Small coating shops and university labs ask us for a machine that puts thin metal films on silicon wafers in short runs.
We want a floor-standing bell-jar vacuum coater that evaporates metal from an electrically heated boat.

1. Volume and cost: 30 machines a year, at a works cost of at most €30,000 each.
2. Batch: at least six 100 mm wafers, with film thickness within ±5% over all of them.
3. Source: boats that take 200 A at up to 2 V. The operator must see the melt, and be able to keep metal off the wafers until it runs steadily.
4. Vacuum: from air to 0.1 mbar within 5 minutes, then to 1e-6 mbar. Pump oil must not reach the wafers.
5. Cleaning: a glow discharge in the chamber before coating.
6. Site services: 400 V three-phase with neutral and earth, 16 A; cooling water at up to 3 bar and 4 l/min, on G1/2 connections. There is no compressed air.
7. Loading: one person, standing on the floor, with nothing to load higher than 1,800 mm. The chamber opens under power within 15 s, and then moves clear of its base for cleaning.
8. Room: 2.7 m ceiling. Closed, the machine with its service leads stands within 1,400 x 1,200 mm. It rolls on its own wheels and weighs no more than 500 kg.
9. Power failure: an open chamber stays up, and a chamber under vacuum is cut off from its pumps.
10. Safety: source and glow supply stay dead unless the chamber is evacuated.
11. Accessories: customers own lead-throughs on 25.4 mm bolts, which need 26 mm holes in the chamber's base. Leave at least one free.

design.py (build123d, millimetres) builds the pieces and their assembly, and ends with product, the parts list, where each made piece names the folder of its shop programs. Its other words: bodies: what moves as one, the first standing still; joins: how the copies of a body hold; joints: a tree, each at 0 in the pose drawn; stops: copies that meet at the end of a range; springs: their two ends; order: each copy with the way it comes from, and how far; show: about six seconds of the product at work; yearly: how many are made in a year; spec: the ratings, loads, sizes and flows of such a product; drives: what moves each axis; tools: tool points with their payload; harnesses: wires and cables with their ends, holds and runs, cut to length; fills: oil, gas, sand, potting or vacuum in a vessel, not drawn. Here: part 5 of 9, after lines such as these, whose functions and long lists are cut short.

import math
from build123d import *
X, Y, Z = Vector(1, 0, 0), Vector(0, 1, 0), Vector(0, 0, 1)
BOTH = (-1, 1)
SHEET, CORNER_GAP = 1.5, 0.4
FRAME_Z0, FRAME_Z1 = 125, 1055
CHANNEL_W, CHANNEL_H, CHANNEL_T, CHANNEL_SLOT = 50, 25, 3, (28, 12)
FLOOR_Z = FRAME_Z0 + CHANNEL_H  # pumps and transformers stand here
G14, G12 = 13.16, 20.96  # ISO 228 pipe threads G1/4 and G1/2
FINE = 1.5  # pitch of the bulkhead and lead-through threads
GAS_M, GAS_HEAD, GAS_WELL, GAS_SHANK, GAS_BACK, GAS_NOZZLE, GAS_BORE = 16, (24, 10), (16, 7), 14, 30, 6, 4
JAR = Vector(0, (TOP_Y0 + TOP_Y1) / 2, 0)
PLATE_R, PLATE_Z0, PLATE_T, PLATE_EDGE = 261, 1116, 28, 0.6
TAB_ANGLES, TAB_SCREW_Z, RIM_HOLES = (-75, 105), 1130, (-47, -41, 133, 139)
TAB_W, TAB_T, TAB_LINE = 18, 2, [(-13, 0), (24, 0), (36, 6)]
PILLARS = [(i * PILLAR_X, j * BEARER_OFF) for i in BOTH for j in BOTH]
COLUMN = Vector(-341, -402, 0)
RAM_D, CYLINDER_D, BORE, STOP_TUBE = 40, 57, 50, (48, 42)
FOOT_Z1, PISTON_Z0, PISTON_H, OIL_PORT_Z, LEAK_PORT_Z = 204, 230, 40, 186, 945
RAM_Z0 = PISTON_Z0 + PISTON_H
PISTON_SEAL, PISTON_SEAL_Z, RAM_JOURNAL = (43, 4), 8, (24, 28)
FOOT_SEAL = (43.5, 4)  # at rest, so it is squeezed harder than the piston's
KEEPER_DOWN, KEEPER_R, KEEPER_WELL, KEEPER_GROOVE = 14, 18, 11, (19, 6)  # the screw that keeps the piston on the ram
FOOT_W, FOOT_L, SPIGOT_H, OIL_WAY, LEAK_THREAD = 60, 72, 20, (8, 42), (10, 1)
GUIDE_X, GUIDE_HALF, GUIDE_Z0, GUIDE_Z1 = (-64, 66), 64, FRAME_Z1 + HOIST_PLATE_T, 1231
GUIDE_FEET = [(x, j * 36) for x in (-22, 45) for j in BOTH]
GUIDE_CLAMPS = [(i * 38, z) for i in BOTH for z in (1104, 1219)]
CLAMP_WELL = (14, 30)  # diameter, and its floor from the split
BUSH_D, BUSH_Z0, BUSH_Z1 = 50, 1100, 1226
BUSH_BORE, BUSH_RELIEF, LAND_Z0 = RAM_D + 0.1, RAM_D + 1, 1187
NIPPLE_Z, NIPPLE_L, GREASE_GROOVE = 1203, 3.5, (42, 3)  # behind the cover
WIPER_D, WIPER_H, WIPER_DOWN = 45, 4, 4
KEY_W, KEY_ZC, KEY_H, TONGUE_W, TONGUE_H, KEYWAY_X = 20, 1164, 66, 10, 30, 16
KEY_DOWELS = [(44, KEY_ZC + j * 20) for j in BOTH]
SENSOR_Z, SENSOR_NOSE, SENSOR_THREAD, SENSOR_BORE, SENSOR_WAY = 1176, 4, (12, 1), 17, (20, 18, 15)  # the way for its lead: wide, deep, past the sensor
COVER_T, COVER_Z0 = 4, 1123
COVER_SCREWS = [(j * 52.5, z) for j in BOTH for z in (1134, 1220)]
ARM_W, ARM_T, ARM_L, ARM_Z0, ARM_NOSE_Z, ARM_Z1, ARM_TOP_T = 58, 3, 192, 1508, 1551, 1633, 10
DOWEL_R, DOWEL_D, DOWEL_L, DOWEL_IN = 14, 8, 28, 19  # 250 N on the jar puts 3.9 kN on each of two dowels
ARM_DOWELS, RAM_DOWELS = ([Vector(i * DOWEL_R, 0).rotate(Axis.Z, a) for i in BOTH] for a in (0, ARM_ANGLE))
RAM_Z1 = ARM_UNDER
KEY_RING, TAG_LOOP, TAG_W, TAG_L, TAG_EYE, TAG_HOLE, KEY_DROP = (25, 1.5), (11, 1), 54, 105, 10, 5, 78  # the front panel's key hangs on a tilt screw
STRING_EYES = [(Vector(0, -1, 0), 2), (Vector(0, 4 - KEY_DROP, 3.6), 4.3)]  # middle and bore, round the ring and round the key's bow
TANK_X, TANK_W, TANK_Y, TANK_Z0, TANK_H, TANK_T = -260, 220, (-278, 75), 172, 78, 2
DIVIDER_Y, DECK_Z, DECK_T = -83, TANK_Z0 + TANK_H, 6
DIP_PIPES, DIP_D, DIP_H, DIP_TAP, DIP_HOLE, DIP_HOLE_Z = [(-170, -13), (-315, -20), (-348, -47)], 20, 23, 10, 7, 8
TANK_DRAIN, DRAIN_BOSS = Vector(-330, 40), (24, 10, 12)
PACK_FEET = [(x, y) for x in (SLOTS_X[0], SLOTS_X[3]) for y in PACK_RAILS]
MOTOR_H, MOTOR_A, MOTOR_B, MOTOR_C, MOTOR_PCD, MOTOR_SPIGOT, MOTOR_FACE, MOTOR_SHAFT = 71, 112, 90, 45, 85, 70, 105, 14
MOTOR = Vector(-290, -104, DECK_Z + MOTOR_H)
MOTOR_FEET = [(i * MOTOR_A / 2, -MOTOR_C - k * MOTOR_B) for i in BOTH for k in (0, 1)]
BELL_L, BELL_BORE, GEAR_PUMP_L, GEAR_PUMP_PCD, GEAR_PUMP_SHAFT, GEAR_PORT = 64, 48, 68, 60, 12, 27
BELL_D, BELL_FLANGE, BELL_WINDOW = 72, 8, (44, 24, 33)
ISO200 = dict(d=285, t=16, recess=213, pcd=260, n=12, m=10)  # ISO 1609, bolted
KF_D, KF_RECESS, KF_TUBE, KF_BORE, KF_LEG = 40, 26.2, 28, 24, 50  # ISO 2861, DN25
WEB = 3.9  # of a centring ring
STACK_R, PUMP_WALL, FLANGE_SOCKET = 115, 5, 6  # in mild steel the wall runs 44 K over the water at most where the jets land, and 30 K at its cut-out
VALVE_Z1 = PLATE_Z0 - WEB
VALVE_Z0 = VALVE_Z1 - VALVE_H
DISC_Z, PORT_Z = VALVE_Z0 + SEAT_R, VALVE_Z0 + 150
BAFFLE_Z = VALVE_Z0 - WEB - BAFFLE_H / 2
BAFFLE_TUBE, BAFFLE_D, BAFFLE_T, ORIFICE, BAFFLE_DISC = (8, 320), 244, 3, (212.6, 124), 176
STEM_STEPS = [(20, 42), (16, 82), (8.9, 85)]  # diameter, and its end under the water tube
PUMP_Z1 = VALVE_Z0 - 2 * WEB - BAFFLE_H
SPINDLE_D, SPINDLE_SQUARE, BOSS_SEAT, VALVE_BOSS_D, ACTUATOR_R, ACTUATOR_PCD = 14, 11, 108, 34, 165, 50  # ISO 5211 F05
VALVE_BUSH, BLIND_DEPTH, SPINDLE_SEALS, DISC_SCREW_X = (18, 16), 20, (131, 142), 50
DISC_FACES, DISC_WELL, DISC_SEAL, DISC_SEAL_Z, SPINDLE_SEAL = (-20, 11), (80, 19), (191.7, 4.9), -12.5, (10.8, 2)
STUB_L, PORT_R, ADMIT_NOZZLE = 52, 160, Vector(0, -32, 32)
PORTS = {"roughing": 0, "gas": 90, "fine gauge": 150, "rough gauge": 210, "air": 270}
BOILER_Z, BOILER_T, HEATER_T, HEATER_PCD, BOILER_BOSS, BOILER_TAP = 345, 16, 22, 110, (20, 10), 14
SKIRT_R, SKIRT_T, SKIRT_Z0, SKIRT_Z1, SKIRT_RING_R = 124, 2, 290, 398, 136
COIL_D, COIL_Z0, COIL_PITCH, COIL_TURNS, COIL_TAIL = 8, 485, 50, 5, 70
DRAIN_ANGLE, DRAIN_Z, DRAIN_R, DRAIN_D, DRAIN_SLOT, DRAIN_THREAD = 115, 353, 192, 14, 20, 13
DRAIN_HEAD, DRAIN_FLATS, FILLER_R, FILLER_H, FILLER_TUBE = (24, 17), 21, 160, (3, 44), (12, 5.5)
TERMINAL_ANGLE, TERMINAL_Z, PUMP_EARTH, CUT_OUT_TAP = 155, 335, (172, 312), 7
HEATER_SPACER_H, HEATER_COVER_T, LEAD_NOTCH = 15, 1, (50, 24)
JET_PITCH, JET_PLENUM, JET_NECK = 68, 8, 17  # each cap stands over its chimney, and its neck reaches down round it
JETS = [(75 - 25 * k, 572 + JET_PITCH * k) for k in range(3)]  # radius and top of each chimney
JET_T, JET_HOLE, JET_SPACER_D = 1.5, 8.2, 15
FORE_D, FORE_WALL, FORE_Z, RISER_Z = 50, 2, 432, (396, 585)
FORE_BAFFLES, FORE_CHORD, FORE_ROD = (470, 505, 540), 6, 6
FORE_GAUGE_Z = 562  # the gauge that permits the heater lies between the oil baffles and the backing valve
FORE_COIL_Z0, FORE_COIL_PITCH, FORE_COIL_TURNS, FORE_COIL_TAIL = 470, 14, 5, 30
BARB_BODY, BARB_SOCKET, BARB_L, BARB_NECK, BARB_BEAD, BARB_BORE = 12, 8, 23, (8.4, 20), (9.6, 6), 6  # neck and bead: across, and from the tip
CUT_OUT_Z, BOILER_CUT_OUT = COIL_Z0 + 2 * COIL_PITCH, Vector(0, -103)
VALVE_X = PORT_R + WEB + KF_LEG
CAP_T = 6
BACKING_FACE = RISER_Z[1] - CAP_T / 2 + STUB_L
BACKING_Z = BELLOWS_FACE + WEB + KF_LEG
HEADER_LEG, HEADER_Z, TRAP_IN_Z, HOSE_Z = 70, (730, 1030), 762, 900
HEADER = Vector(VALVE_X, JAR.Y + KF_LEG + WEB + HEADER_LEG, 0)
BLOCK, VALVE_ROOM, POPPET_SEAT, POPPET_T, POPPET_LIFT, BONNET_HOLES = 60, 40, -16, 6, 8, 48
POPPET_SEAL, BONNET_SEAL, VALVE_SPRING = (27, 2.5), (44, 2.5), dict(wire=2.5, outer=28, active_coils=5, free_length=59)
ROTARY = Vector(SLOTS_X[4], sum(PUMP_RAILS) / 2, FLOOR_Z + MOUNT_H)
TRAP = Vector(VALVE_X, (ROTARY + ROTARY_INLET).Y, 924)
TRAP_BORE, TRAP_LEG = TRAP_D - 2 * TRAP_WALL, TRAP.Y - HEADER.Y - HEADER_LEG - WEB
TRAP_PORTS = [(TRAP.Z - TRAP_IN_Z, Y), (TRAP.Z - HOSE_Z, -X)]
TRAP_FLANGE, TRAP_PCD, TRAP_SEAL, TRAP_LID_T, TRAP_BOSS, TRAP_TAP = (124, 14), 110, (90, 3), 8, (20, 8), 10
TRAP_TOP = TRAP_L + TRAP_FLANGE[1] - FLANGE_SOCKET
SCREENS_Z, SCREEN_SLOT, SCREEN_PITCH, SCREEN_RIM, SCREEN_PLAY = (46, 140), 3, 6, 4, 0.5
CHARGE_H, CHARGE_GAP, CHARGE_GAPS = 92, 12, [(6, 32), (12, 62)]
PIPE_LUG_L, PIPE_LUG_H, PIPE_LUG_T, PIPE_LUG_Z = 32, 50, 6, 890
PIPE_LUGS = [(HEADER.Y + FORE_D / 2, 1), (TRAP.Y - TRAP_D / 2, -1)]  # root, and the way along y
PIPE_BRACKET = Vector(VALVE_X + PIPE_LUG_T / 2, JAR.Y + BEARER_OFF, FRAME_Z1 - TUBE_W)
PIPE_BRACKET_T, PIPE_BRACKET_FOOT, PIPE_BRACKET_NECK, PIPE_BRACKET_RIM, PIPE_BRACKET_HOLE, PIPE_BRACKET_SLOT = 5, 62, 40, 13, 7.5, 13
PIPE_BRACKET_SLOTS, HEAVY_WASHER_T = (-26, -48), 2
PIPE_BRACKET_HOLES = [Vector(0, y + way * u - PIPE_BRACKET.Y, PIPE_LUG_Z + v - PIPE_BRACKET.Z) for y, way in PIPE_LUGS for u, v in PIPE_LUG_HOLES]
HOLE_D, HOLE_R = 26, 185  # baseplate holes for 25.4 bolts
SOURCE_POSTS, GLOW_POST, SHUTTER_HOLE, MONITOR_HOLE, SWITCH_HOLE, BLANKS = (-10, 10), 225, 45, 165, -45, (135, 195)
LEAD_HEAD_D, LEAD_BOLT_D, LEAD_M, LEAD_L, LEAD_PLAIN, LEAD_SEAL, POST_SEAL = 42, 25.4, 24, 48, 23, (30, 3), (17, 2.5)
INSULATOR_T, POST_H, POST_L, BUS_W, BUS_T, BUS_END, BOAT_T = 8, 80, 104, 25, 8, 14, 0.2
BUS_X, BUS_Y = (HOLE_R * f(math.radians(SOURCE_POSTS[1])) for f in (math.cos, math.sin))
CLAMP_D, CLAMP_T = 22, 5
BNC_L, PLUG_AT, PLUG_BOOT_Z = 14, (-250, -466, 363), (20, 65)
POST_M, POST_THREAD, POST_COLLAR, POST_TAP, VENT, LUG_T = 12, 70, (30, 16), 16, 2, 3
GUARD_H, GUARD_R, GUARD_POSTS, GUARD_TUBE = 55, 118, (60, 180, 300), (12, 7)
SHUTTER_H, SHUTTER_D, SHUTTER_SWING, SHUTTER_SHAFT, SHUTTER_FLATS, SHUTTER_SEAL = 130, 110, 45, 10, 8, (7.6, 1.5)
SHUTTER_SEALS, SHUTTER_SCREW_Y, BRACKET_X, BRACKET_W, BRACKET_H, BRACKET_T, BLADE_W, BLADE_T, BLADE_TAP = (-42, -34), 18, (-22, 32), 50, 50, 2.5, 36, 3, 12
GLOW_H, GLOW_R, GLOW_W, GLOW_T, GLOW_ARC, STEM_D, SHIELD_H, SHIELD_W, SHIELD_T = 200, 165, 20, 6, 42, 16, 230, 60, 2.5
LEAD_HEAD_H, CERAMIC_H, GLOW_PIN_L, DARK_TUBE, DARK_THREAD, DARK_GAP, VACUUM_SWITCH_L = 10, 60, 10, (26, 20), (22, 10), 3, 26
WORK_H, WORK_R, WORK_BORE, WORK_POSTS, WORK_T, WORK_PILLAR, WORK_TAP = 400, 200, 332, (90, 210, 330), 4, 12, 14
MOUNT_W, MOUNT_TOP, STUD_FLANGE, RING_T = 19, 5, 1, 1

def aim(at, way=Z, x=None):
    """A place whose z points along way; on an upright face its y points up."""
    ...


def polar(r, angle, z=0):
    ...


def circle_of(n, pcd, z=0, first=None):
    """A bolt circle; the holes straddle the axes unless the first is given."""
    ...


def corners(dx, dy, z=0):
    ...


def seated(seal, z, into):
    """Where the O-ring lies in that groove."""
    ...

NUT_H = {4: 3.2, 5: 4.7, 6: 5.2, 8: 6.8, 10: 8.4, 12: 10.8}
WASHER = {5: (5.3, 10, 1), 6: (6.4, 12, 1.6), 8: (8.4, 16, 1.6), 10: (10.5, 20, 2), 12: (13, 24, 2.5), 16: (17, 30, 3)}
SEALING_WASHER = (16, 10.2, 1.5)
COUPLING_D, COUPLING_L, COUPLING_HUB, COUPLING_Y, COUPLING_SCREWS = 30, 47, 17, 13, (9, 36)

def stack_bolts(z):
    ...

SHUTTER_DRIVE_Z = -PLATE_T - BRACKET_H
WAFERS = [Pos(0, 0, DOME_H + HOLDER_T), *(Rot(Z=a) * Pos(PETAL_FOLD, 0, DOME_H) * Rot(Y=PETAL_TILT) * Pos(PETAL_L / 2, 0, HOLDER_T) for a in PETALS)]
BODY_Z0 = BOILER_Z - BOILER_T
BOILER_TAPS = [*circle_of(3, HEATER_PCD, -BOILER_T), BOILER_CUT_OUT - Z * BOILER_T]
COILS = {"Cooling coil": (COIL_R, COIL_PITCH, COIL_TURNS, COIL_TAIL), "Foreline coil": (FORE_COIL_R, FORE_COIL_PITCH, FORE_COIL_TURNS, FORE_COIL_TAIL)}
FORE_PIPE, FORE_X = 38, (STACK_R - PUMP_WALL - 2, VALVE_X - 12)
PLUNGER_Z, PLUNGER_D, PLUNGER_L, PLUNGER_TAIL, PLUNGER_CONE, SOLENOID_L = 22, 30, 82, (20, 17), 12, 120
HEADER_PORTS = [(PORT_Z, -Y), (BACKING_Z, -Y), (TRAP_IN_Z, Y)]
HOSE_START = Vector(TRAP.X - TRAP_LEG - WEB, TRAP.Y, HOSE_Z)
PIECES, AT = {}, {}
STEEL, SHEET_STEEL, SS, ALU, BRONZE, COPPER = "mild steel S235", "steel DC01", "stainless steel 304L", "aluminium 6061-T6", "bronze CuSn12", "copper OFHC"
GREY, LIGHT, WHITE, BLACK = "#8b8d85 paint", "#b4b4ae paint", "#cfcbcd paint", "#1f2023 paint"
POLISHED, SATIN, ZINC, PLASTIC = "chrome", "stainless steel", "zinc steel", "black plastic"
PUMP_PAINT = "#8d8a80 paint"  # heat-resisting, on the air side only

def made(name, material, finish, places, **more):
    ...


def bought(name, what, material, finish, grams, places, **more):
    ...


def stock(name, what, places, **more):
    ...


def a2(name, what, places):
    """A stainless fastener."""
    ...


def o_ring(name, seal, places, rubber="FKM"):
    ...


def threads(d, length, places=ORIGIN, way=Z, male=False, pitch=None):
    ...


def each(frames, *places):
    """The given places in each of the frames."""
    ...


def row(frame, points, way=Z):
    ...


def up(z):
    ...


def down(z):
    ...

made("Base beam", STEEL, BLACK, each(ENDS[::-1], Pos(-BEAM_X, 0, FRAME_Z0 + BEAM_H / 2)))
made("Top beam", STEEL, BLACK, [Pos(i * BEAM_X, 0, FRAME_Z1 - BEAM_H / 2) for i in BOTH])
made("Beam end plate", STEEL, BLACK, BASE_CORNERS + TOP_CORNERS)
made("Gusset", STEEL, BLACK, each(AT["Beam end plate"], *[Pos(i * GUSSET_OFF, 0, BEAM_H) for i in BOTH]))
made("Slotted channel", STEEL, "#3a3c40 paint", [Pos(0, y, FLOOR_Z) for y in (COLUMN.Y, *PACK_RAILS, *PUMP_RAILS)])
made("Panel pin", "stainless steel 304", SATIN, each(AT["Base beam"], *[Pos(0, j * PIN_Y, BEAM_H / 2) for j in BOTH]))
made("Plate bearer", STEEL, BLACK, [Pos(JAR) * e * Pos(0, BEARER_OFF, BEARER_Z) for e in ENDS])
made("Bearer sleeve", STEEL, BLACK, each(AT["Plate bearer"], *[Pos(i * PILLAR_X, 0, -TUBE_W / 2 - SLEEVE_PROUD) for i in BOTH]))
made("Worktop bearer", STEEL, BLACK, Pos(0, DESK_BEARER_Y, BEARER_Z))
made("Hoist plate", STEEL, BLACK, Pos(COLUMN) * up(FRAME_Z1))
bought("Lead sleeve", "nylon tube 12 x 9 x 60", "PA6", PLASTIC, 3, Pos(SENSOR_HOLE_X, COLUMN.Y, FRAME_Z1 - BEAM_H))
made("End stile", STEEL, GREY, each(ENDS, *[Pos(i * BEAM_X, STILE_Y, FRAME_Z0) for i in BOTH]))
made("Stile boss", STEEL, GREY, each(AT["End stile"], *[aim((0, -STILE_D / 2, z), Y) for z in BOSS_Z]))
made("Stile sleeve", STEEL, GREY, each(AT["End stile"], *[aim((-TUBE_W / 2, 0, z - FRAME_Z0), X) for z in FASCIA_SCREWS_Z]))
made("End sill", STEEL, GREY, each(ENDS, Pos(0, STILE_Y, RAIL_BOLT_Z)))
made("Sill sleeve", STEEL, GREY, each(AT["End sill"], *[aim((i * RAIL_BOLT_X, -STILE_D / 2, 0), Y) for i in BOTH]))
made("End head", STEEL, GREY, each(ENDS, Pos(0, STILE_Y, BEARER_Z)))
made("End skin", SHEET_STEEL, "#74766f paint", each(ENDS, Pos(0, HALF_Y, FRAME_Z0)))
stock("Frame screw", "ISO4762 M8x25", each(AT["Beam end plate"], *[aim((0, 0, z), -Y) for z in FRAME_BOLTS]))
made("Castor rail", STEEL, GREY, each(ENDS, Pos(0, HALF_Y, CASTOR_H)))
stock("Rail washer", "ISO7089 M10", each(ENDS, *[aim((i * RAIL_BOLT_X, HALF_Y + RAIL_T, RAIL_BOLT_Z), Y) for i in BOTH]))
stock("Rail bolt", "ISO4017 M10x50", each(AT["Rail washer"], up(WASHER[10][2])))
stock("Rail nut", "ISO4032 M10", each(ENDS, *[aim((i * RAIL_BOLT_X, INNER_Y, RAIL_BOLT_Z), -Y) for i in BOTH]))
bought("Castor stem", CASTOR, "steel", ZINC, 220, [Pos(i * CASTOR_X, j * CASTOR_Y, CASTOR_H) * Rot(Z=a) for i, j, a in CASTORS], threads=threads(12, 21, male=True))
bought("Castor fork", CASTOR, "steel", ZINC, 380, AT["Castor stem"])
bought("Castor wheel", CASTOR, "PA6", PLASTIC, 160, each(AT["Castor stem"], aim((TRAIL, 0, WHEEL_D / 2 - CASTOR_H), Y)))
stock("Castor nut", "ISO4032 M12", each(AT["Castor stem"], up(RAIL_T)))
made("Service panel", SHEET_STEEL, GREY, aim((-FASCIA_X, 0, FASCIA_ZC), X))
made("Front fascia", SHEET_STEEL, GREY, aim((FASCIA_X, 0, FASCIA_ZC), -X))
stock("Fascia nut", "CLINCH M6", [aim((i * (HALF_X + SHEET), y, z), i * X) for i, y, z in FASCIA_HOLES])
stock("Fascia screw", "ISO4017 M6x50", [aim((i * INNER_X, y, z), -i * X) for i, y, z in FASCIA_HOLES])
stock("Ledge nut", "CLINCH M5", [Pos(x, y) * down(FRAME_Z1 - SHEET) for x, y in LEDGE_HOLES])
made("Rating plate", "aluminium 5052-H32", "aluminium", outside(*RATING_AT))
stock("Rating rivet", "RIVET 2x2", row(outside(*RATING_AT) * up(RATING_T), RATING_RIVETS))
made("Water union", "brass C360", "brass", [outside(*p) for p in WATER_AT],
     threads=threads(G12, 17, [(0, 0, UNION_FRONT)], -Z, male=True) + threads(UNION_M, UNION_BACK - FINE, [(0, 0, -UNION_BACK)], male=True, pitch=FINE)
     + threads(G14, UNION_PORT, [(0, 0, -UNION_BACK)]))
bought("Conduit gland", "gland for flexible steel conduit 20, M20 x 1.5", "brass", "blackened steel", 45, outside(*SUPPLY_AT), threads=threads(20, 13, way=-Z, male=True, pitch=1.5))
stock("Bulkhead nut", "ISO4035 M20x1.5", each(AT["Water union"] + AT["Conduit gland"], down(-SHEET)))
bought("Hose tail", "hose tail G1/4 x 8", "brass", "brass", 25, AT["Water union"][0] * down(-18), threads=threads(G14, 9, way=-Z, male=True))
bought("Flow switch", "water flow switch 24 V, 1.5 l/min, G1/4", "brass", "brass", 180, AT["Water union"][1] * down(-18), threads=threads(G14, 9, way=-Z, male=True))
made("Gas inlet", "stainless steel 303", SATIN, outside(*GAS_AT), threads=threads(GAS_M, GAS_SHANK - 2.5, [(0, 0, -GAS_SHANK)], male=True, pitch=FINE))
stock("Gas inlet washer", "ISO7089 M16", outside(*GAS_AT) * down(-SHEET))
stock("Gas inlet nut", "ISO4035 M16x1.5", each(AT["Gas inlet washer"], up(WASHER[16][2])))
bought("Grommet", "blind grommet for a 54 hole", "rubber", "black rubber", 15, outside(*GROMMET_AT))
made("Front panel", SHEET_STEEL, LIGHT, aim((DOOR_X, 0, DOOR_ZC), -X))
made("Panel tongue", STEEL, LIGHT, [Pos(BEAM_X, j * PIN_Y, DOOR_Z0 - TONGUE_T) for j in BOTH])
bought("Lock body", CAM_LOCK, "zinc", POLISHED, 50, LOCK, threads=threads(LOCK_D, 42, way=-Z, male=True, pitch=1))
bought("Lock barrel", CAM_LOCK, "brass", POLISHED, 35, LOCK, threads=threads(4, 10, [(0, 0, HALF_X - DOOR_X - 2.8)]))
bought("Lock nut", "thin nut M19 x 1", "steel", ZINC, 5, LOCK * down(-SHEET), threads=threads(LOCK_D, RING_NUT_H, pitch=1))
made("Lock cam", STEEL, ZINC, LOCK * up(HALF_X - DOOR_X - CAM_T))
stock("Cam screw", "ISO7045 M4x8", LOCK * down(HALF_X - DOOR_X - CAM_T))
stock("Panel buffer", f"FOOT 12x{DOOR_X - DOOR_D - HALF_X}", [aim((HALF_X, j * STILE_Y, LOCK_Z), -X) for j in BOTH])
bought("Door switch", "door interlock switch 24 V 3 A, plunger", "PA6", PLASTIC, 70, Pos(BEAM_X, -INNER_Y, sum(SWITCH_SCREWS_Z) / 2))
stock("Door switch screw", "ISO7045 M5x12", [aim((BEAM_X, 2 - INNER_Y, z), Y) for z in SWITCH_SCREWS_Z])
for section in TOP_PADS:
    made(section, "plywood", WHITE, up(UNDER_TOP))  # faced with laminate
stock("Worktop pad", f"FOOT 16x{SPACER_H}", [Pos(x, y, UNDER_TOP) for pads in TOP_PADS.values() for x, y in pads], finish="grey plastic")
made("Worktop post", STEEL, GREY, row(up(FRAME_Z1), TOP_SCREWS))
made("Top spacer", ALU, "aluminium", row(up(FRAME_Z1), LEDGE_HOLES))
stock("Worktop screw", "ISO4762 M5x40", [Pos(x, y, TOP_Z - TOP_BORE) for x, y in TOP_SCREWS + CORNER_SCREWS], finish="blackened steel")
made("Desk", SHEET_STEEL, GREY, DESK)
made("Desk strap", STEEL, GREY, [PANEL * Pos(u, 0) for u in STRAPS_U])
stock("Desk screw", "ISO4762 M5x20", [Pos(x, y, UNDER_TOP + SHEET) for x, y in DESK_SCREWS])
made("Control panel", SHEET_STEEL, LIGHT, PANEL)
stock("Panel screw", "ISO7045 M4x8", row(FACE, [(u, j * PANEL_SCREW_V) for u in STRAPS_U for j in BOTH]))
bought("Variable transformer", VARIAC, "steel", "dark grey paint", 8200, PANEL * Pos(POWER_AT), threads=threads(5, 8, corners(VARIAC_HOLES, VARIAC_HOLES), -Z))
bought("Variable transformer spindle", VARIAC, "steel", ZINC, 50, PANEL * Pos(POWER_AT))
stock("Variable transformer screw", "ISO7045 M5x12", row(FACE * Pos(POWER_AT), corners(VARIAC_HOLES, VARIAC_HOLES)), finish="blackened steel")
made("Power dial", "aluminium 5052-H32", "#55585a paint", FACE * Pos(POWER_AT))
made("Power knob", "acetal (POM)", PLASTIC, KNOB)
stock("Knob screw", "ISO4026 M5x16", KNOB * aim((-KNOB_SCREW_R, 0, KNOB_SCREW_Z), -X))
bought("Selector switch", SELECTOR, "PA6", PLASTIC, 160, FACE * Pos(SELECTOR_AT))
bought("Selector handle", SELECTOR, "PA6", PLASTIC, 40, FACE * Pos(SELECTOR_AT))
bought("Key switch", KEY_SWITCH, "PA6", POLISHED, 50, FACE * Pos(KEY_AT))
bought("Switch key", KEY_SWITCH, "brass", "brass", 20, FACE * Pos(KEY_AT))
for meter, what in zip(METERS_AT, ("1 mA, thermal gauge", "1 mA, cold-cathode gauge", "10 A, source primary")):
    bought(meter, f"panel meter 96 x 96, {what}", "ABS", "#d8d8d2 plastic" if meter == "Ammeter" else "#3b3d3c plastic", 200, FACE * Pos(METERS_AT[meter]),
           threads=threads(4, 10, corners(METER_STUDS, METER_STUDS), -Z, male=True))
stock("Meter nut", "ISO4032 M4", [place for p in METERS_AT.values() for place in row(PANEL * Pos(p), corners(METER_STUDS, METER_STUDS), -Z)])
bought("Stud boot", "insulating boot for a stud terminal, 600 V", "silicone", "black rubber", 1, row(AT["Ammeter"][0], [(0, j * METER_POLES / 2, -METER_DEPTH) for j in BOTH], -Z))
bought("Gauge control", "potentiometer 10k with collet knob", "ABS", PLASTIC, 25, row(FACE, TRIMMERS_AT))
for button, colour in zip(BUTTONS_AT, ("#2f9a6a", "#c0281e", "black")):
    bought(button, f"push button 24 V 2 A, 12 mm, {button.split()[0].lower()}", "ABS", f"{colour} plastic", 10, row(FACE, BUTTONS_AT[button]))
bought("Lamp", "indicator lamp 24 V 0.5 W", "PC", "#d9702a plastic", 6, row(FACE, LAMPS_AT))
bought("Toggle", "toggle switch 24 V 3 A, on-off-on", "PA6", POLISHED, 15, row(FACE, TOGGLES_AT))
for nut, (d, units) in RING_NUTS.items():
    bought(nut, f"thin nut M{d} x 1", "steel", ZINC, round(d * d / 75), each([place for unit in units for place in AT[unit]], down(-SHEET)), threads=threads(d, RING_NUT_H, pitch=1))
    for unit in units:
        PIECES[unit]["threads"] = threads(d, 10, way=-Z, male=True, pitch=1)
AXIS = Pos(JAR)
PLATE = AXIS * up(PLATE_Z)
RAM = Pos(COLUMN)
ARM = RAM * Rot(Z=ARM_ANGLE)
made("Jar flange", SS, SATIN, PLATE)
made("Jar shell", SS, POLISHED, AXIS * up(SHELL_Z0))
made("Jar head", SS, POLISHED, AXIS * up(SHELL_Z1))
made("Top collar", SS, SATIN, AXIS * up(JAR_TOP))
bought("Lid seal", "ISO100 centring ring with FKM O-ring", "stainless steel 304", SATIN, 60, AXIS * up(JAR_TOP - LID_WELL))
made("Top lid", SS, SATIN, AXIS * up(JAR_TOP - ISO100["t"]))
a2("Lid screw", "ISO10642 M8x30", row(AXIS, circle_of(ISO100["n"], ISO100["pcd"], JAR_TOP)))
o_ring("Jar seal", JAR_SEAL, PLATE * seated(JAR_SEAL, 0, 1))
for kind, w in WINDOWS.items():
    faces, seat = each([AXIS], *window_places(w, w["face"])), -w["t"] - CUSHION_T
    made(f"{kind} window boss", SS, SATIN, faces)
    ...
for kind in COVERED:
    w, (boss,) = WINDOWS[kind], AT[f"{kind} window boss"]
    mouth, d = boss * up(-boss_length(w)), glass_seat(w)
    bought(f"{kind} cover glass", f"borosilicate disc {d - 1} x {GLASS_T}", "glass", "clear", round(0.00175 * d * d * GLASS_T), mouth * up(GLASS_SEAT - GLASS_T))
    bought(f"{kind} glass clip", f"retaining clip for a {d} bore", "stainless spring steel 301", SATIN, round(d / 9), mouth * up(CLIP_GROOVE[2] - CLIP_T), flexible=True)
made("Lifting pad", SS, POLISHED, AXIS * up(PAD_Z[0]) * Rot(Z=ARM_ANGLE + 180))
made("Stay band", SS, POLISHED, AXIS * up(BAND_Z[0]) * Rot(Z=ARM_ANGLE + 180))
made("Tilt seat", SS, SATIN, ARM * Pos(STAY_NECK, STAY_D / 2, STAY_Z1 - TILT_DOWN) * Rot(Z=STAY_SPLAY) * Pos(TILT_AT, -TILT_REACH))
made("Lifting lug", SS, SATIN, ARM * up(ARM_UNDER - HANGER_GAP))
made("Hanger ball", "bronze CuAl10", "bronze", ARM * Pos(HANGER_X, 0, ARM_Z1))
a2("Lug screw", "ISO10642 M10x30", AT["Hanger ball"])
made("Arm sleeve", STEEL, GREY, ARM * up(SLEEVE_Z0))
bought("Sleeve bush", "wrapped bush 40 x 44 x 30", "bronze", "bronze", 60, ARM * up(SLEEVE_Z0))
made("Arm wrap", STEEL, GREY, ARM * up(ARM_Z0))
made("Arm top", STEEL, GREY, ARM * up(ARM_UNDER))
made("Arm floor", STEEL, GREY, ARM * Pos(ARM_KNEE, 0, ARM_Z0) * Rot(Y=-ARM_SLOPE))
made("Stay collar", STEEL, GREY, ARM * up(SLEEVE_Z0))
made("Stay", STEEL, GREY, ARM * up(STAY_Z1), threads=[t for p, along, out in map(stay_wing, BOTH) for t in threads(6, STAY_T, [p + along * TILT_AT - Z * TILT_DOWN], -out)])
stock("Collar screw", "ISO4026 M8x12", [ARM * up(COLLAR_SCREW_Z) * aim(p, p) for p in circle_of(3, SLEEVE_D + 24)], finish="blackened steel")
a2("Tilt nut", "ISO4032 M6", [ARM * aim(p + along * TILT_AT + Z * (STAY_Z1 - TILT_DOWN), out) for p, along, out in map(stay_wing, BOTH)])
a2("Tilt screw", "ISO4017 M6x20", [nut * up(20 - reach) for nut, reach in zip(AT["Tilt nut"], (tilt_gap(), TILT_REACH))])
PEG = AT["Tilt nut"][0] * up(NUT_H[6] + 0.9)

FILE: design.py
bought("Key ring", "split key ring 25", "steel", "blackened steel", 1.2, PEG * Pos(0, 3 - KEY_RING[0] / 2))
RING_FOOT = PEG * Pos(0, 3 - KEY_RING[0])
bought("Tag loop", "loop of cotton twine", "fabric", "white plastic", 0.1, RING_FOOT * aim(-Y * TAG_LOOP[0] / 2, X))
bought("Key tag", "manila tag 105 x 54", "card", "#cdbf9d paint", 1.5, RING_FOOT * Pos(0, -TAG_LOOP[0] - TAG_HOLE / 2))
bought("Key string", "cotton twine", "fabric", "white plastic", 0.1, RING_FOOT * Pos(2, 0.15))
bought("Panel key", "key of the cam lock", "brass", "bronze", 7, AT["Key string"][0] * Pos(0, -KEY_DROP, STRING_EYES[1][0].Z))

# ---- Ram, cylinder and guide
made("Hoist ram", "steel C45", "blackened steel", RAM * up(RAM_Z0))
bought("Arm dowel", f"hardened dowel pin ISO 8734 {DOWEL_D} m6 x {DOWEL_L}", "bearing steel 100Cr6", "steel", 11, row(ARM * up(RAM_Z1 - DOWEL_IN), ARM_DOWELS))
bought("Pivot washer", "large washer ISO 7093 M8", "steel", ZINC, 6, RAM * up(ARM_Z1))
stock("Pivot screw", "ISO7380 M8x16", RAM * up(ARM_Z1 + 2))
ON_RAM = list(AT)[list(AT).index("Arm sleeve"):]
made("Hoist piston", BRONZE, "bronze", RAM * up(PISTON_Z0))
o_ring("Piston seal", PISTON_SEAL, RAM * up(PISTON_Z0 + PISTON_SEAL_Z), "NBR")
stock("Keeper screw", "ISO4762 M5x8", RAM * aim((KEEPER_R, 0, RAM_Z0 - KEEPER_DOWN), X))
made("Stop tube", STEEL, "blackened steel", RAM * up(RAM_Z0))
made("Cylinder foot", STEEL, GREY, RAM * up(FLOOR_Z))
o_ring("Foot seal", FOOT_SEAL, RAM * up(FOOT_Z1 + SPIGOT_H / 2), "NBR")
made("Hoist cylinder", "structural steel S355", GREY, RAM * up(FOOT_Z1))
bought("Lowering valve", "solenoid poppet valve 24 V 12 W, G1/4, free flow inward", "brass", "brass", 320, RAM * aim((0, FOOT_L / 2, OIL_PORT_Z), Y, -X), threads=threads(G14, 10, way=-Z, male=True))
bought("Leak fitting", "elbow fitting M10 x 1 taper, coated with sealant, for 8", "brass", "brass", 55, RAM * aim((0, CYLINDER_D / 2, LEAK_PORT_Z), Y), threads=threads(10, 3, way=-Z, male=True, pitch=1))
made("Guide bush", BRONZE, "bronze", RAM * up(BUSH_Z0), threads=threads(12, (BUSH_D - BUSH_RELIEF) / 2, [(-BUSH_D / 2, 0, SENSOR_Z - BUSH_Z0)], X, pitch=1)
     + threads(6, (BUSH_D - GREASE_GROOVE[0]) / 2, [(-BUSH_D / 2, 0, NIPPLE_Z - BUSH_Z0)], X))
bought("Grease nipple", "grease nipple DIN 71412 A M6, short thread", "steel", ZINC, 3, RAM * aim((-BUSH_D / 2, 0, NIPPLE_Z), -X), threads=threads(6, NIPPLE_L, way=-Z, male=True))
bought("Ram wiper", "felt wiper ring 40 x 45 x 4, oiled", "felt", "felt", 1, RAM * up(BUSH_Z1 - WIPER_DOWN - WIPER_H))
made("Guide key", BRONZE, "bronze", RAM * up(KEY_ZC))
stock("Key dowel", "ISO2338 8x40", row(RAM, [(x, -20, z) for x, z in KEY_DOWELS], Y))
made("Outer guide half", ALU, GREY, RAM * up(GUIDE_Z0))
made("Inner guide half", ALU, GREY, RAM * up(GUIDE_Z0))
stock("Guide clamp screw", "ISO4762 M8x50", row(RAM, [(x, CLAMP_WELL[1], z) for x, z in GUIDE_CLAMPS], Y))
stock("Guide foot screw", "ISO4762 M8x25", row(RAM * up(FRAME_Z1), GUIDE_FEET, -Z))
bought("Top sensor", "inductive proximity sensor 24 V, normally closed, M12 x 1 with shoulder", "brass", POLISHED, 25, RAM * aim((SENSOR_NOSE - BUSH_D / 2, 0, SENSOR_Z), -X),
       threads=threads(12, SENSOR_NOSE, male=True, pitch=1))
made("Guide cover", STEEL, GREY, RAM * aim((GUIDE_X[0], 0, COVER_Z0), -X))
stock("Cover screw", "ISO10642 M4x12", row(RAM, [(GUIDE_X[0] - COVER_T, y, z) for y, z in COVER_SCREWS], -X))

# ---- Hydraulic power pack
BELL = aim(MOTOR, Y)
GEAR_PUMP = BELL * up(BELL_L)
HOIST_MOTOR, OIL_PUMP = "induction motor frame 71 B34, 400 V 250 W 1400 rpm", "gear pump 6.3 cm3, 20 bar"
made("Tank trough", SHEET_STEEL, GREY, Pos(TANK_X, TANK_Y[0], TANK_Z0))
made("Tank bulkhead", SHEET_STEEL, GREY, [Pos(TANK_X, y, TANK_Z0) for y in (TANK_Y[0], TANK_Y[1] - TANK_T)])
made("Tank baffle", SHEET_STEEL, GREY, Pos(TANK_X, DIVIDER_Y, TANK_Z0))
made("Motor deck", STEEL, GREY, Pos(MOTOR.X, MOTOR.Y, DECK_Z))
made("Tank foot", STEEL, GREY, row(up(FLOOR_Z), PACK_FEET))
made("Drain boss", STEEL, GREY, Pos(TANK_DRAIN) * down(TANK_Z0))
made("Dip pipe", STEEL, GREY, row(up(TANK_Z0 + TANK_T), DIP_PIPES))
stock("Foot washer", "ISO7089 M10", row(up(FLOOR_Z - CHANNEL_T), [COLUMN, *PACK_FEET], -Z))
stock("Foot bolt", "ISO4017 M10x20", each(AT["Foot washer"], up(WASHER[10][2])))
bought("Hoist motor", HOIST_MOTOR, "aluminium", "#6f8c86 paint", 6000, Pos(MOTOR), threads=threads(6, 12, [(p.X, 0, p.Y) for p in circle_of(4, MOTOR_PCD)], -Y))
bought("Hoist motor shaft", HOIST_MOTOR, "steel", "steel", 215, Pos(MOTOR))
stock("Motor bolt", "ISO4017 M6x16", row(AT["Motor deck"][0] * up(9), MOTOR_FEET))
made("Bell housing", ALU, "dark grey paint", BELL)
stock("Bell screw", "ISO4762 M6x16", row(BELL, circle_of(4, MOTOR_PCD, BELL_FLANGE)))
bought("Pump coupling", "jaw coupling 30 x 47, 7.5 N m, keyed bores 14 and 12, PU spider", "steel", "steel", 190, BELL * up(COUPLING_Y),
       threads=threads(6, 8, [(COUPLING_D / 2, 0, z) for z in COUPLING_SCREWS], -X))
made("Coupling guard", "acrylic", "clear", BELL)
stock("Coupling screw", "ISO4026 M6x8", row(BELL * up(COUPLING_Y), [(d / 2 + 8, 0, z) for d, z in zip((MOTOR_SHAFT, GEAR_PUMP_SHAFT), COUPLING_SCREWS)], X))
bought("Gear pump", OIL_PUMP, "cast iron", "#4f5a58 paint", 2100, GEAR_PUMP, threads=[t for i in BOTH for t in threads(G14, 12, [(i * 42, 0, GEAR_PORT)], -i * X)])
bought("Gear pump shaft", OIL_PUMP, "steel", "steel", 70, GEAR_PUMP)
stock("Gear pump screw", "ISO4762 M6x80", row(GEAR_PUMP, circle_of(4, GEAR_PUMP_PCD, GEAR_PUMP_L)))
bought("Relief valve", "check, relief and throttle valve 8 bar with tee, G1/4", "brass", "brass", 260, GEAR_PUMP * aim((42, 0, GEAR_PORT), X, -Z), threads=threads(G14, 10, way=-Z, male=True))
bought("Suction fitting", "compression fitting G1/4 for hose 13 x 10", "brass", "brass", 38, [GEAR_PUMP * aim((-42, 0, GEAR_PORT), -X), AT["Dip pipe"][0] * up(DIP_H)],
       threads=threads(G14, 9, way=-Z, male=True))
bought("Return fitting", "compression fitting G1/4 for tube 8 x 6", "brass", "brass", 26, each(AT["Dip pipe"][1:], up(DIP_H)), threads=threads(G14, 9, way=-Z, male=True))

# ---- Baseplate and chamber fittings


def holes(*angles):
    return [PLATE * Rot(Z=a) * Pos(HOLE_R, 0) for a in angles]


POSTS, (SHUTTER, GLOW) = holes(*SOURCE_POSTS), holes(SHUTTER_HOLE, GLOW_POST)
LEADS = holes(*BLANKS, SWITCH_HOLE, GLOW_POST, MONITOR_HOLE, SHUTTER_HOLE)
LEAD_THREAD = threads(LEAD_M, LEAD_L - LEAD_PLAIN - 2 * FINE, [(0, 0, -LEAD_L)], male=True, pitch=FINE)
made("Baseplate", SS, SATIN, PLATE)
made("Baseplate pillar", ALU, "aluminium", row(AXIS * up(FRAME_Z1), PILLARS))
stock("Pillar washer", "ISO7089 M10", each(AT["Bearer sleeve"], down(0)))
stock("Pillar bolt", "ISO4017 M10x120", each(AT["Pillar washer"], up(WASHER[10][2])))
made("Guide tab", SS, SATIN, [AXIS * aim(polar(PLATE_R, a, TAB_SCREW_Z), polar(1, a)) for a in TAB_ANGLES])
a2("Tab screw", "ISO7045 M5x12", each(AT["Guide tab"], up(TAB_T)))
o_ring("Lead-through seal", LEAD_SEAL, each(LEADS + POSTS, seated(LEAD_SEAL, 0, 1)))
made("Port blank", SS, SATIN, holes(*BLANKS))
bought("Crystal monitor", "quartz crystal sensor 6 MHz on a 25.4 baseplate bolt", "stainless steel 304", SATIN, 480, holes(MONITOR_HOLE), threads=LEAD_THREAD)
bought("Vacuum switch", "vacuum safety switch 24 V 3 A on a 25.4 baseplate bolt, shuts under 100 mbar", "stainless steel 304", SATIN, 280, holes(SWITCH_HOLE), threads=LEAD_THREAD)
HT_LEAD_THROUGH = "ceramic lead-through 5 kV with SHV jack, on a 25.4 baseplate bolt"
bought("Glow lead-through", HT_LEAD_THROUGH, "stainless steel 304", SATIN, 200, GLOW, threads=LEAD_THREAD + threads(*DARK_THREAD, [Z * LEAD_HEAD_H], male=True, pitch=FINE))
bought("Glow insulator", HT_LEAD_THROUGH, "ceramic Al2O3", "white plastic", 85, GLOW, threads=threads(6, GLOW_PIN_L, [Z * CERAMIC_H], male=True))
MONITOR_PLUG = "BNC plug with boot"
bought("Monitor plug", MONITOR_PLUG, "brass", POLISHED, 14, aim(PLUG_AT, 4 * Z - Y))
bought("Monitor plug boot", MONITOR_PLUG, "PVC", "#c0281e plastic", 5, AT["Monitor plug"])
stock("Lead-through nut", "ISO4035 M24x1.5", each(LEADS[:-1], down(-PLATE_T)) + [SHUTTER * down(-PLATE_T - BRACKET_T)])
made("Post insulator", "PEEK", "#c9b99a plastic", [*POSTS, POSTS[0] * down(-PLATE_T)])
made("Earthing bush", "brass C360", "brass", POSTS[1] * down(-PLATE_T))
o_ring("Post seal", POST_SEAL, each(POSTS, seated(POST_SEAL, INSULATOR_T, -1)))
made("Current post", COPPER, "copper", POSTS)
stock("Post washer", "ISO7089 M12", each(POSTS, down(-PLATE_T - INSULATOR_T)))
stock("Post nut", "ISO4032 M12", each(AT["Post washer"], up(WASHER[12][2])))
stock("Lug nut", "ISO4035 M12", each(AT["Post nut"], up(NUT_H[12] + LUG_T)), material="brass", finish="brass")
made("Bus arm", COPPER, "copper", [PLATE * Pos(0, j * BUS_Y, POST_H) for j in BOTH])
a2("Bus screw", "ISO4762 M8x20", each(POSTS, up(POST_H + BUS_T)))
bought("Boat", "dimpled molybdenum evaporation boat, 200 A", "molybdenum", "steel", 2.7, PLATE * up(POST_H + BUS_T))
made("Boat clamp", COPPER, "copper", each(AT["Bus arm"], up(BUS_T + BOAT_T)))
a2("Boat screw", "ISO4762 M6x12", each(AT["Boat clamp"], up(CLAMP_T)))
made("Glow stem", ALU, "aluminium", GLOW * up(CERAMIC_H))
made("Dark-space tube", SS, SATIN, GLOW * up(LEAD_HEAD_H))
made("Glow bar", ALU, "aluminium", PLATE * Rot(Z=GLOW_POST) * up(GLOW_H))
a2("Glow screw", "ISO4762 M6x16", GLOW * up(GLOW_H + GLOW_T))
made("Guard spacer", SS, SATIN, row(PLATE, [polar(GUARD_R, a) for a in GUARD_POSTS]))
made("Port guard", SS, SATIN, PLATE * up(GUARD_H))

bought("Guard screw", "vented socket head screw M6 x 65", "stainless steel 304", SATIN, 15, each(AT["Guard spacer"], up(GUARD_H + SHEET)), threads=threads(6, 65, way=-Z, male=True))
SHUTTER_MOTOR = "gear motor 24 V 3 W, 0.6 N m, 15 rpm, with end contacts"
made("Shutter bearing", "bronze CuAl10", "bronze", SHUTTER)
made("Shutter shaft", SS, SATIN, SHUTTER)
o_ring("Shutter seal", SHUTTER_SEAL, [SHUTTER * up(z) for z in SHUTTER_SEALS])
for name, bore, place in (("Shutter collar", SHUTTER_SHAFT, SHUTTER * down(-LEAD_L - 0.1)), ("Shield collar", WORK_PILLAR, PLATE * Pos(polar(WORK_R, WORK_POSTS[1], SHIELD_H + SHIELD_T)))):
    bought(name, f"set collar DIN 705 A {bore}", "stainless steel 304", SATIN, 2 * bore, place, threads=threads(5, 5, [(-bore / 2, 0, bore / 2)], -X))
    a2(f"{name} screw", "ISO4026 M5x6", place * aim((-bore / 2 - 6, 0, bore / 2), -X))
made("Glow shield", SS, SATIN, PLATE * Rot(Z=GLOW_POST) * up(SHIELD_H))
made("Shutter blade", SS, SATIN, SHUTTER * up(SHUTTER_H))
bought("Blade washer", "large washer ISO 7093 M5", "stainless steel 304", SATIN, 2, SHUTTER * up(SHUTTER_H + BLADE_T))
a2("Blade screw", "ISO4762 M5x12", SHUTTER * up(SHUTTER_H + BLADE_T + 1.2))
made("Shutter bracket", SS, SATIN, SHUTTER * up(-PLATE_T))
bought("Shutter motor", SHUTTER_MOTOR, "steel", ZINC, 260, SHUTTER * up(SHUTTER_DRIVE_Z), threads=threads(4, 9, [(0, j * SHUTTER_SCREW_Y, 0) for j in BOTH], -Z))
bought("Shutter motor hub", SHUTTER_MOTOR, "steel", "steel", 25, SHUTTER * up(SHUTTER_DRIVE_Z))
stock("Shutter motor screw", "ISO4762 M4x10", row(SHUTTER, [(0, j * SHUTTER_SCREW_Y, SHUTTER_DRIVE_Z + BRACKET_T) for j in BOTH]))
made("Work pillar", SS, SATIN, row(PLATE, [polar(WORK_R, a) for a in WORK_POSTS]))
bought("Pillar stud", "vented set screw M6 x 20", "stainless steel 304", SATIN, 4, each(AT["Work pillar"], up(10)), threads=threads(6, 20, way=-Z, male=True))
made("Work ring", SS, SATIN, PLATE * up(WORK_H))
a2("Work ring screw", "ISO4762 M6x16", each(AT["Work pillar"], up(WORK_H + WORK_T)))
HOLDER = PLATE * up(WORK_H + WORK_T)
made("Substrate holder", SS, SATIN, HOLDER)
made("Wafer ring", SS, SATIN, each([HOLDER], *WAFERS))
bought("Wafer", "silicon wafer 100", "silicon", "#5a6070 plastic", 10, AT["Wafer ring"][:1] + each(AT["Wafer ring"][1:], Pos(0.4, 0) * Rot(Z=180)), prop=True)

# ---- High-vacuum valve, baffle and diffusion pump
SPINDLE = aim(JAR + Z * DISC_Z, -X)
BARREL_PORTS = {name: AXIS * aim(polar(PORT_R, a, PORT_Z), polar(1, a)) for name, a in PORTS.items()}
RISER = Pos(VALVE_X, JAR.Y)
FORE_GAUGE_FACE = RISER * aim((HEADER_LEG, 0, FORE_GAUGE_Z), X)
HEADER_FACES = [aim(HEADER + way * HEADER_LEG + Z * z, way) for z, way in HEADER_PORTS]
TRAP_END = aim(TRAP, -Z)
TRAP_FACES = [aim(TRAP + way * TRAP_LEG - Z * z, way) for (z, local), way in zip(TRAP_PORTS, (-Y, -X))]
ACTUATOR = "fail-safe quarter-turn electric actuator 24 V 20 W, 35 N m, F05, worm-geared, capacitor return"
made("Valve barrel", SS, SATIN, AXIS * up(DISC_Z))
made("Port spool", SS, SATIN, AT["Valve barrel"])
made("Stack flange", SS, SATIN, [AXIS * up(VALVE_Z1), AXIS * down(VALVE_Z0), AXIS * up(PUMP_Z1)])
made("KF stub", SS, SATIN, [*BARREL_PORTS.values(), RISER * up(BACKING_FACE) * Rot(Z=90), *HEADER_FACES, FORE_GAUGE_FACE, *TRAP_FACES])
made("Blind boss", SS, SATIN, SPINDLE * down(-BOSS_SEAT))
made("Drive boss", SS, SATIN, SPINDLE * up(BOSS_SEAT))
made("Valve bush", "bronze CuAl10", "bronze", [*AT["Blind boss"], *AT["Drive boss"], SPINDLE * down(ACTUATOR_R)])
made("Valve spindle", "stainless steel 17-4PH", SATIN, SPINDLE)
o_ring("Spindle seal", SPINDLE_SEAL, [SPINDLE * up(z) for z in SPINDLE_SEALS])
made("Valve disc", ALU, "aluminium", AXIS * up(DISC_Z) * Rot(Z=90))
bought("Disc seal", "FKM O-ring 60 Shore A, cord 5, free bore 186, stretched by 3%", "rubber FKM", "black rubber", 22, AXIS * up(DISC_Z + DISC_SEAL_Z))
a2("Disc screw", "ISO4762 M6x16", row(AXIS, [(i * DISC_SCREW_X, 0, DISC_Z + DISC_FACES[1]) for i in BOTH]))
bought("Valve actuator", ACTUATOR, "aluminium", "#2d4f86 paint", 1700, SPINDLE * up(ACTUATOR_R), threads=threads(6, 12, circle_of(4, ACTUATOR_PCD)))
bought("Valve actuator hub", ACTUATOR, "steel", "steel", 120, SPINDLE * up(ACTUATOR_R))
stock("Actuator screw", "ISO4762 M6x16", row(SPINDLE, circle_of(4, ACTUATOR_PCD, ACTUATOR_R - 8), -Z))
bought("Stack seal", "ISO200 centring ring with FKM O-ring", "stainless steel 304", SATIN, 130, [AXIS * up(z) for z in (VALVE_Z1, VALVE_Z0 - WEB, PUMP_Z1)])
a2("Valve screw", "ISO4762 M10x35", row(AXIS, stack_bolts(VALVE_Z1 - ISO200["t"]), -Z))
a2("Stack screw", "ISO4762 M10x90", row(AXIS, stack_bolts(VALVE_Z0 + ISO200["t"])))
stock("Stack nut", "ISO4032 M10", row(AXIS, stack_bolts(PUMP_Z1 - ISO200["t"]), -Z))
made("Baffle ring", SS, SATIN, AXIS * up(BAFFLE_Z))
made("Baffle tube", SS, SATIN, AXIS * aim((0, -BAFFLE_TUBE[1] / 2, BAFFLE_Z), Y))
made("Baffle orifice", COPPER, "copper", AXIS * up(BAFFLE_Z + BAFFLE_TUBE[0] / 2))
made("Baffle stem", COPPER, "copper", AXIS * up(BAFFLE_Z))
made("Baffle disc", COPPER, "copper", AXIS * down(BAFFLE_Z - STEM_STEPS[0][1]))
made("Cold cap", COPPER, "copper", AXIS * up(BAFFLE_Z - STEM_STEPS[1][1] - JET_T))
made("Pump body", STEEL, PUMP_PAINT, AXIS * up(BODY_Z0))
made("Boiler plate", STEEL, "steel", AXIS * up(BOILER_Z), threads=threads(8, BOILER_TAP, [Z * BOILER_BOSS[1]], -Z) + threads(6, 10, BOILER_TAPS))
made("Cooling coil", "copper", PUMP_PAINT, AXIS * up(COIL_Z0) * Rot(Z=90))
made("Skirt ring", SS, SATIN, AXIS * up(SKIRT_Z1))
made("Heater skirt", SS, SATIN, AXIS * up(SKIRT_Z0))
bought("Pump heater", "cast heating plate 230 V 2000 W", "cast iron", "blackened steel", 3200, AXIS * up(BODY_Z0))
a2("Heater stud", "ROD M6x37", row(AXIS, circle_of(3, HEATER_PCD, BODY_Z0 - HEATER_T - 7), -Z))
bought("Heater spacer", f"hexagon spacer M6 x {HEATER_SPACER_H}, tapped through", "stainless steel 304", SATIN, 7, row(AXIS, circle_of(3, HEATER_PCD, BODY_Z0 - HEATER_T), -Z),
       threads=threads(6, HEATER_SPACER_H))
made("Heater cover", SS, SATIN, AXIS * up(BODY_Z0 - HEATER_T - HEATER_SPACER_H))
a2("Heater screw", "ISO4762 M6x8", each(AT["Heater spacer"], up(HEATER_SPACER_H + HEATER_COVER_T)))
bought("Pump earth stud", "flanged earthing weld stud M4 x 10", "stainless steel 304", SATIN, 1.2, AXIS * aim(polar(SKIRT_R, *PUMP_EARTH), polar(1, PUMP_EARTH[0])),
       threads=threads(4, 9, [Z * STUD_FLANGE], male=True))
a2("Pump earth nut", "ISO4032 M4", each(AT["Pump earth stud"], up(STUD_FLANGE + RING_T)))
bought("Heater terminal", "ceramic terminal block, 2 poles, 16 A", "porcelain", "#e4dcc6 plastic", 45, AXIS * aim(polar(SKIRT_R, TERMINAL_ANGLE, TERMINAL_Z), polar(1, TERMINAL_ANGLE)))
a2("Terminal screw", "ISO7045 M4x20", each(AT["Heater terminal"], up(16)))
a2("Skirt nut", "ISO4035 M4", each(AT["Heater terminal"], down(-SKIRT_T - 0.07)))
made("Drain pipe", SS, SATIN, AXIS * aim(polar(DRAIN_R, DRAIN_ANGLE, DRAIN_Z), polar(1, DRAIN_ANGLE)))
made("Filler pipe", SS, SATIN, AXIS * Pos(polar(FILLER_R, DRAIN_ANGLE, DRAIN_Z + FILLER_H[1])))
bought("Drain washer", "copper sealing washer 10 x 16", "copper", "copper", 2, AT["Drain pipe"] + AT["Filler pipe"] + each(AT["Drain boss"], up(DRAIN_BOSS[2])))
a2("Drain plug", "ISO4017 M10x12", each(AT["Drain washer"], up(SEALING_WASHER[2])))
made("Cut-out pad", SS, SATIN, AXIS * aim((0, -STACK_R, CUT_OUT_Z), -Y))
bought("Thermal cut-out", "thermal cut-out 100 C, 250 V 10 A, M4 stud", "brass", "brass", 15, each(AT["Cut-out pad"], up(12)), threads=threads(4, 6, way=-Z, male=True))
bought("Boiler cut-out", "stem thermal cut-out 280 C, 250 V 10 A, M6, reset by hand", "stainless steel 304", SATIN, 45, AXIS * Pos(BOILER_CUT_OUT) * down(BODY_Z0),
       threads=threads(6, 8, way=-Z, male=True))
made("Foreline pipe", SS, SATIN, AXIS * aim((FORE_X[0], 0, FORE_Z), X))
made("Foreline riser", SS, SATIN, RISER * up(RISER_Z[0]))
made("Foreline coil", "copper", PUMP_PAINT, RISER * up(FORE_COIL_Z0) * Rot(Z=180))
made("Foreline rod", SS, SATIN, RISER * up(RISER_Z[0] + CAP_T / 2))
made("Foreline baffle", SS, SATIN, [RISER * up(z) * Rot(Z=180 * k) for k, z in enumerate(FORE_BAFFLES)])
made("Riser cap", SS, SATIN, RISER * up(RISER_Z[1]))
made("Blind cap", SS, SATIN, [RISER * down(RISER_Z[0]), Pos(HEADER) * down(HEADER_Z[0]), Pos(HEADER) * up(HEADER_Z[1])])
JET_TIERS = ("Lower chimney", "Middle chimney", "Upper chimney", "Jet cap")
for tier, z in zip(JET_TIERS, (BOILER_Z, *(top + JET_PLENUM for r, top in JETS))):
    made(tier, "aluminium 5052-H32", "aluminium", AXIS * up(z))
made("Ejector nozzle", ALU, "aluminium", AXIS * aim((JETS[0][0] - 3, 0, FORE_Z), X))
a2("Tie rod", "ROD M8x385", AXIS * up(BOILER_Z + 383))
made("Tier spacer", ALU, "aluminium", [AXIS * up(top) for r, top in JETS[:-1]])
made("Cap spacer", ALU, "aluminium", AXIS * up(JETS[-1][1]))
a2("Jet nut", "ISO4032 M8", [AXIS * up(JETS[0][1] - JET_T - NUT_H[8]), AT["Jet cap"][0] * up(JET_T)])

made("Hose barb", "brass C360", "brass", each(AT["Baffle tube"], down(0), up(BAFFLE_TUBE[1]))
     + [AT[coil][0] * aim((r, s * tail, max(s, 0) * pitch * turns), Y * s) for coil, (r, pitch, turns, tail) in COILS.items() for s in BOTH])
bought("Hose end", "end of a water hose 12 x 8", "rubber EPDM", "grey rubber", 2, [AT["Hose tail"][0] * up(26), AT["Flow switch"][0] * up(70), *each(AT["Hose barb"], up(BARB_L))])
bought("Hose clip", "worm-drive hose clip 10 to 16", "stainless steel 304", SATIN, 5, AT["Hose end"])

# ---- Roughing and backing line
# Each side port faces where the air comes from (the vented jar; the header while roughing), so that its pressure adds 68 N to the spring's 78
VALVES = [aim((VALVE_X, JAR.Y, PORT_Z), -Y, -X), aim((VALVE_X, JAR.Y, BACKING_Z), Z, Y)]
SOLENOID = "vacuum-tight pull solenoid 24 V 8 W holding, 5 A for 0.2 s pulling in, 200 N at stroke 8, coned plunger 30"
made("Angle valve body", SS, SATIN, VALVES)
made("Angle valve stub", SS, SATIN, each(VALVES, aim(X * KF_LEG, X), down(-KF_LEG)))
made("Poppet", SS, SATIN, each(VALVES, up(POPPET_SEAT)))
o_ring("Poppet seal", POPPET_SEAL, each(VALVES, seated(POPPET_SEAL, POPPET_SEAT, 1)))
made("Valve spring", "stainless steel 304", SATIN, each(VALVES, up(POPPET_SEAT + POPPET_T)))
o_ring("Bonnet seal", BONNET_SEAL, each(VALVES, seated(BONNET_SEAL, BLOCK / 2, -1)))
bought("Valve solenoid", SOLENOID, "steel", BLACK, 1900, each(VALVES, up(BLOCK / 2)))
bought("Valve plunger", SOLENOID, "stainless steel 430", SATIN, 350, each(VALVES, up(PLUNGER_Z)), threads=threads(6, 12))
stock("Bonnet screw", "ISO4762 M4x16", each(VALVES, *map(Pos, corners(BONNET_HOLES, BONNET_HOLES, BLOCK / 2 + 8))))
made("Header", SS, SATIN, Pos(HEADER) * up(HEADER_Z[0]))
bought("Foreline bellows", "hydroformed bellows, KF25 ends, 80 long", "stainless steel 316L", SATIN, 90, RISER * up(BACKING_FACE + WEB))
made("Pipe lug", SS, SATIN, [aim((VALVE_X, y, PIPE_LUG_Z), X, Y * way) for y, way in PIPE_LUGS])
made("Pipe bracket", STEEL, BLACK, Pos(PIPE_BRACKET))
bought("Pipe bracket washer", "heavy washer DIN 7349 M5", "stainless steel 304", SATIN, 2,
       row(Pos(PIPE_BRACKET), [(x, 0, -PIPE_BRACKET_T) for x in PIPE_BRACKET_SLOTS], -Z) + row(Pos(PIPE_BRACKET + X * PIPE_BRACKET_T), PIPE_BRACKET_HOLES, X))
stock("Pipe bracket screw", "ISO4762 M5x16", each(AT["Pipe bracket washer"], up(HEAVY_WASHER_T)))
bought("Rough gauge", "thermal conductivity vacuum sensor 24 V 1 W, KF25", "stainless steel 304", "dark grey paint", 110, each([BARREL_PORTS["rough gauge"], FORE_GAUGE_FACE], up(WEB)))
bought("Fine gauge", "cold-cathode vacuum sensor 24 V 2 W, KF25", "stainless steel 304", "dark grey paint", 700, BARREL_PORTS["fine gauge"] * up(WEB))
bought("Admit valve", "solenoid admit valve with needle 24 V 4 W, orifice 3, KF25", "stainless steel 304", BLACK, 220, each([BARREL_PORTS["air"], BARREL_PORTS["gas"]], up(WEB)))
bought("Vent filter", "pleated vent filter capsule 0.2 um, 300 cm2, with push-in socket 6", "PP", "white plastic", 45, AT["Admit valve"][0] * aim(ADMIT_NOZZLE, -Y))
bought("Gas hose clip", "ear clip 9.5", "stainless steel 304", SATIN, 2, [AT["Gas inlet"][0] * down(-GAS_BACK), AT["Admit valve"][1] * aim(ADMIT_NOZZLE, -Y)])
made("Trap body", SS, SATIN, TRAP_END)
made("Trap floor", SS, SATIN, TRAP_END)
made("Trap flange", SS, SATIN, TRAP_END * up(TRAP_TOP))
o_ring("Trap seal", TRAP_SEAL, TRAP_END * seated(TRAP_SEAL, TRAP_TOP, -1))
made("Trap lid", ALU, "aluminium", AT["Trap flange"])
a2("Trap screw", "ISO4762 M6x20", row(TRAP_END, circle_of(4, TRAP_PCD, TRAP_TOP + TRAP_LID_T)))
a2("Trap rod", "ROD M6x170", AT["Trap flange"])
made("Trap screen", SS, SATIN, [TRAP_END * up(z) for z in SCREENS_Z])
a2("Trap nut", "ISO4032 M6", each(AT["Trap screen"], down(0), up(SHEET)))
bought("Trap charge", "gauze bag of activated alumina beads, 0.5 litres", "ceramic Al2O3", "white plastic", 400, AT["Trap screen"][1] * up(-CHARGE_H))
bought("Backing hose", "reinforced vacuum hose, KF25 ends, 715 long", "PVC", "#9a7552 plastic", 480, Pos(HOSE_START))
bought("Rotary pump", "two-stage rotary vane vacuum pump 20 m3/h, 400 V 550 W", "cast iron", "#7d8284 paint", 29000, Pos(ROTARY))
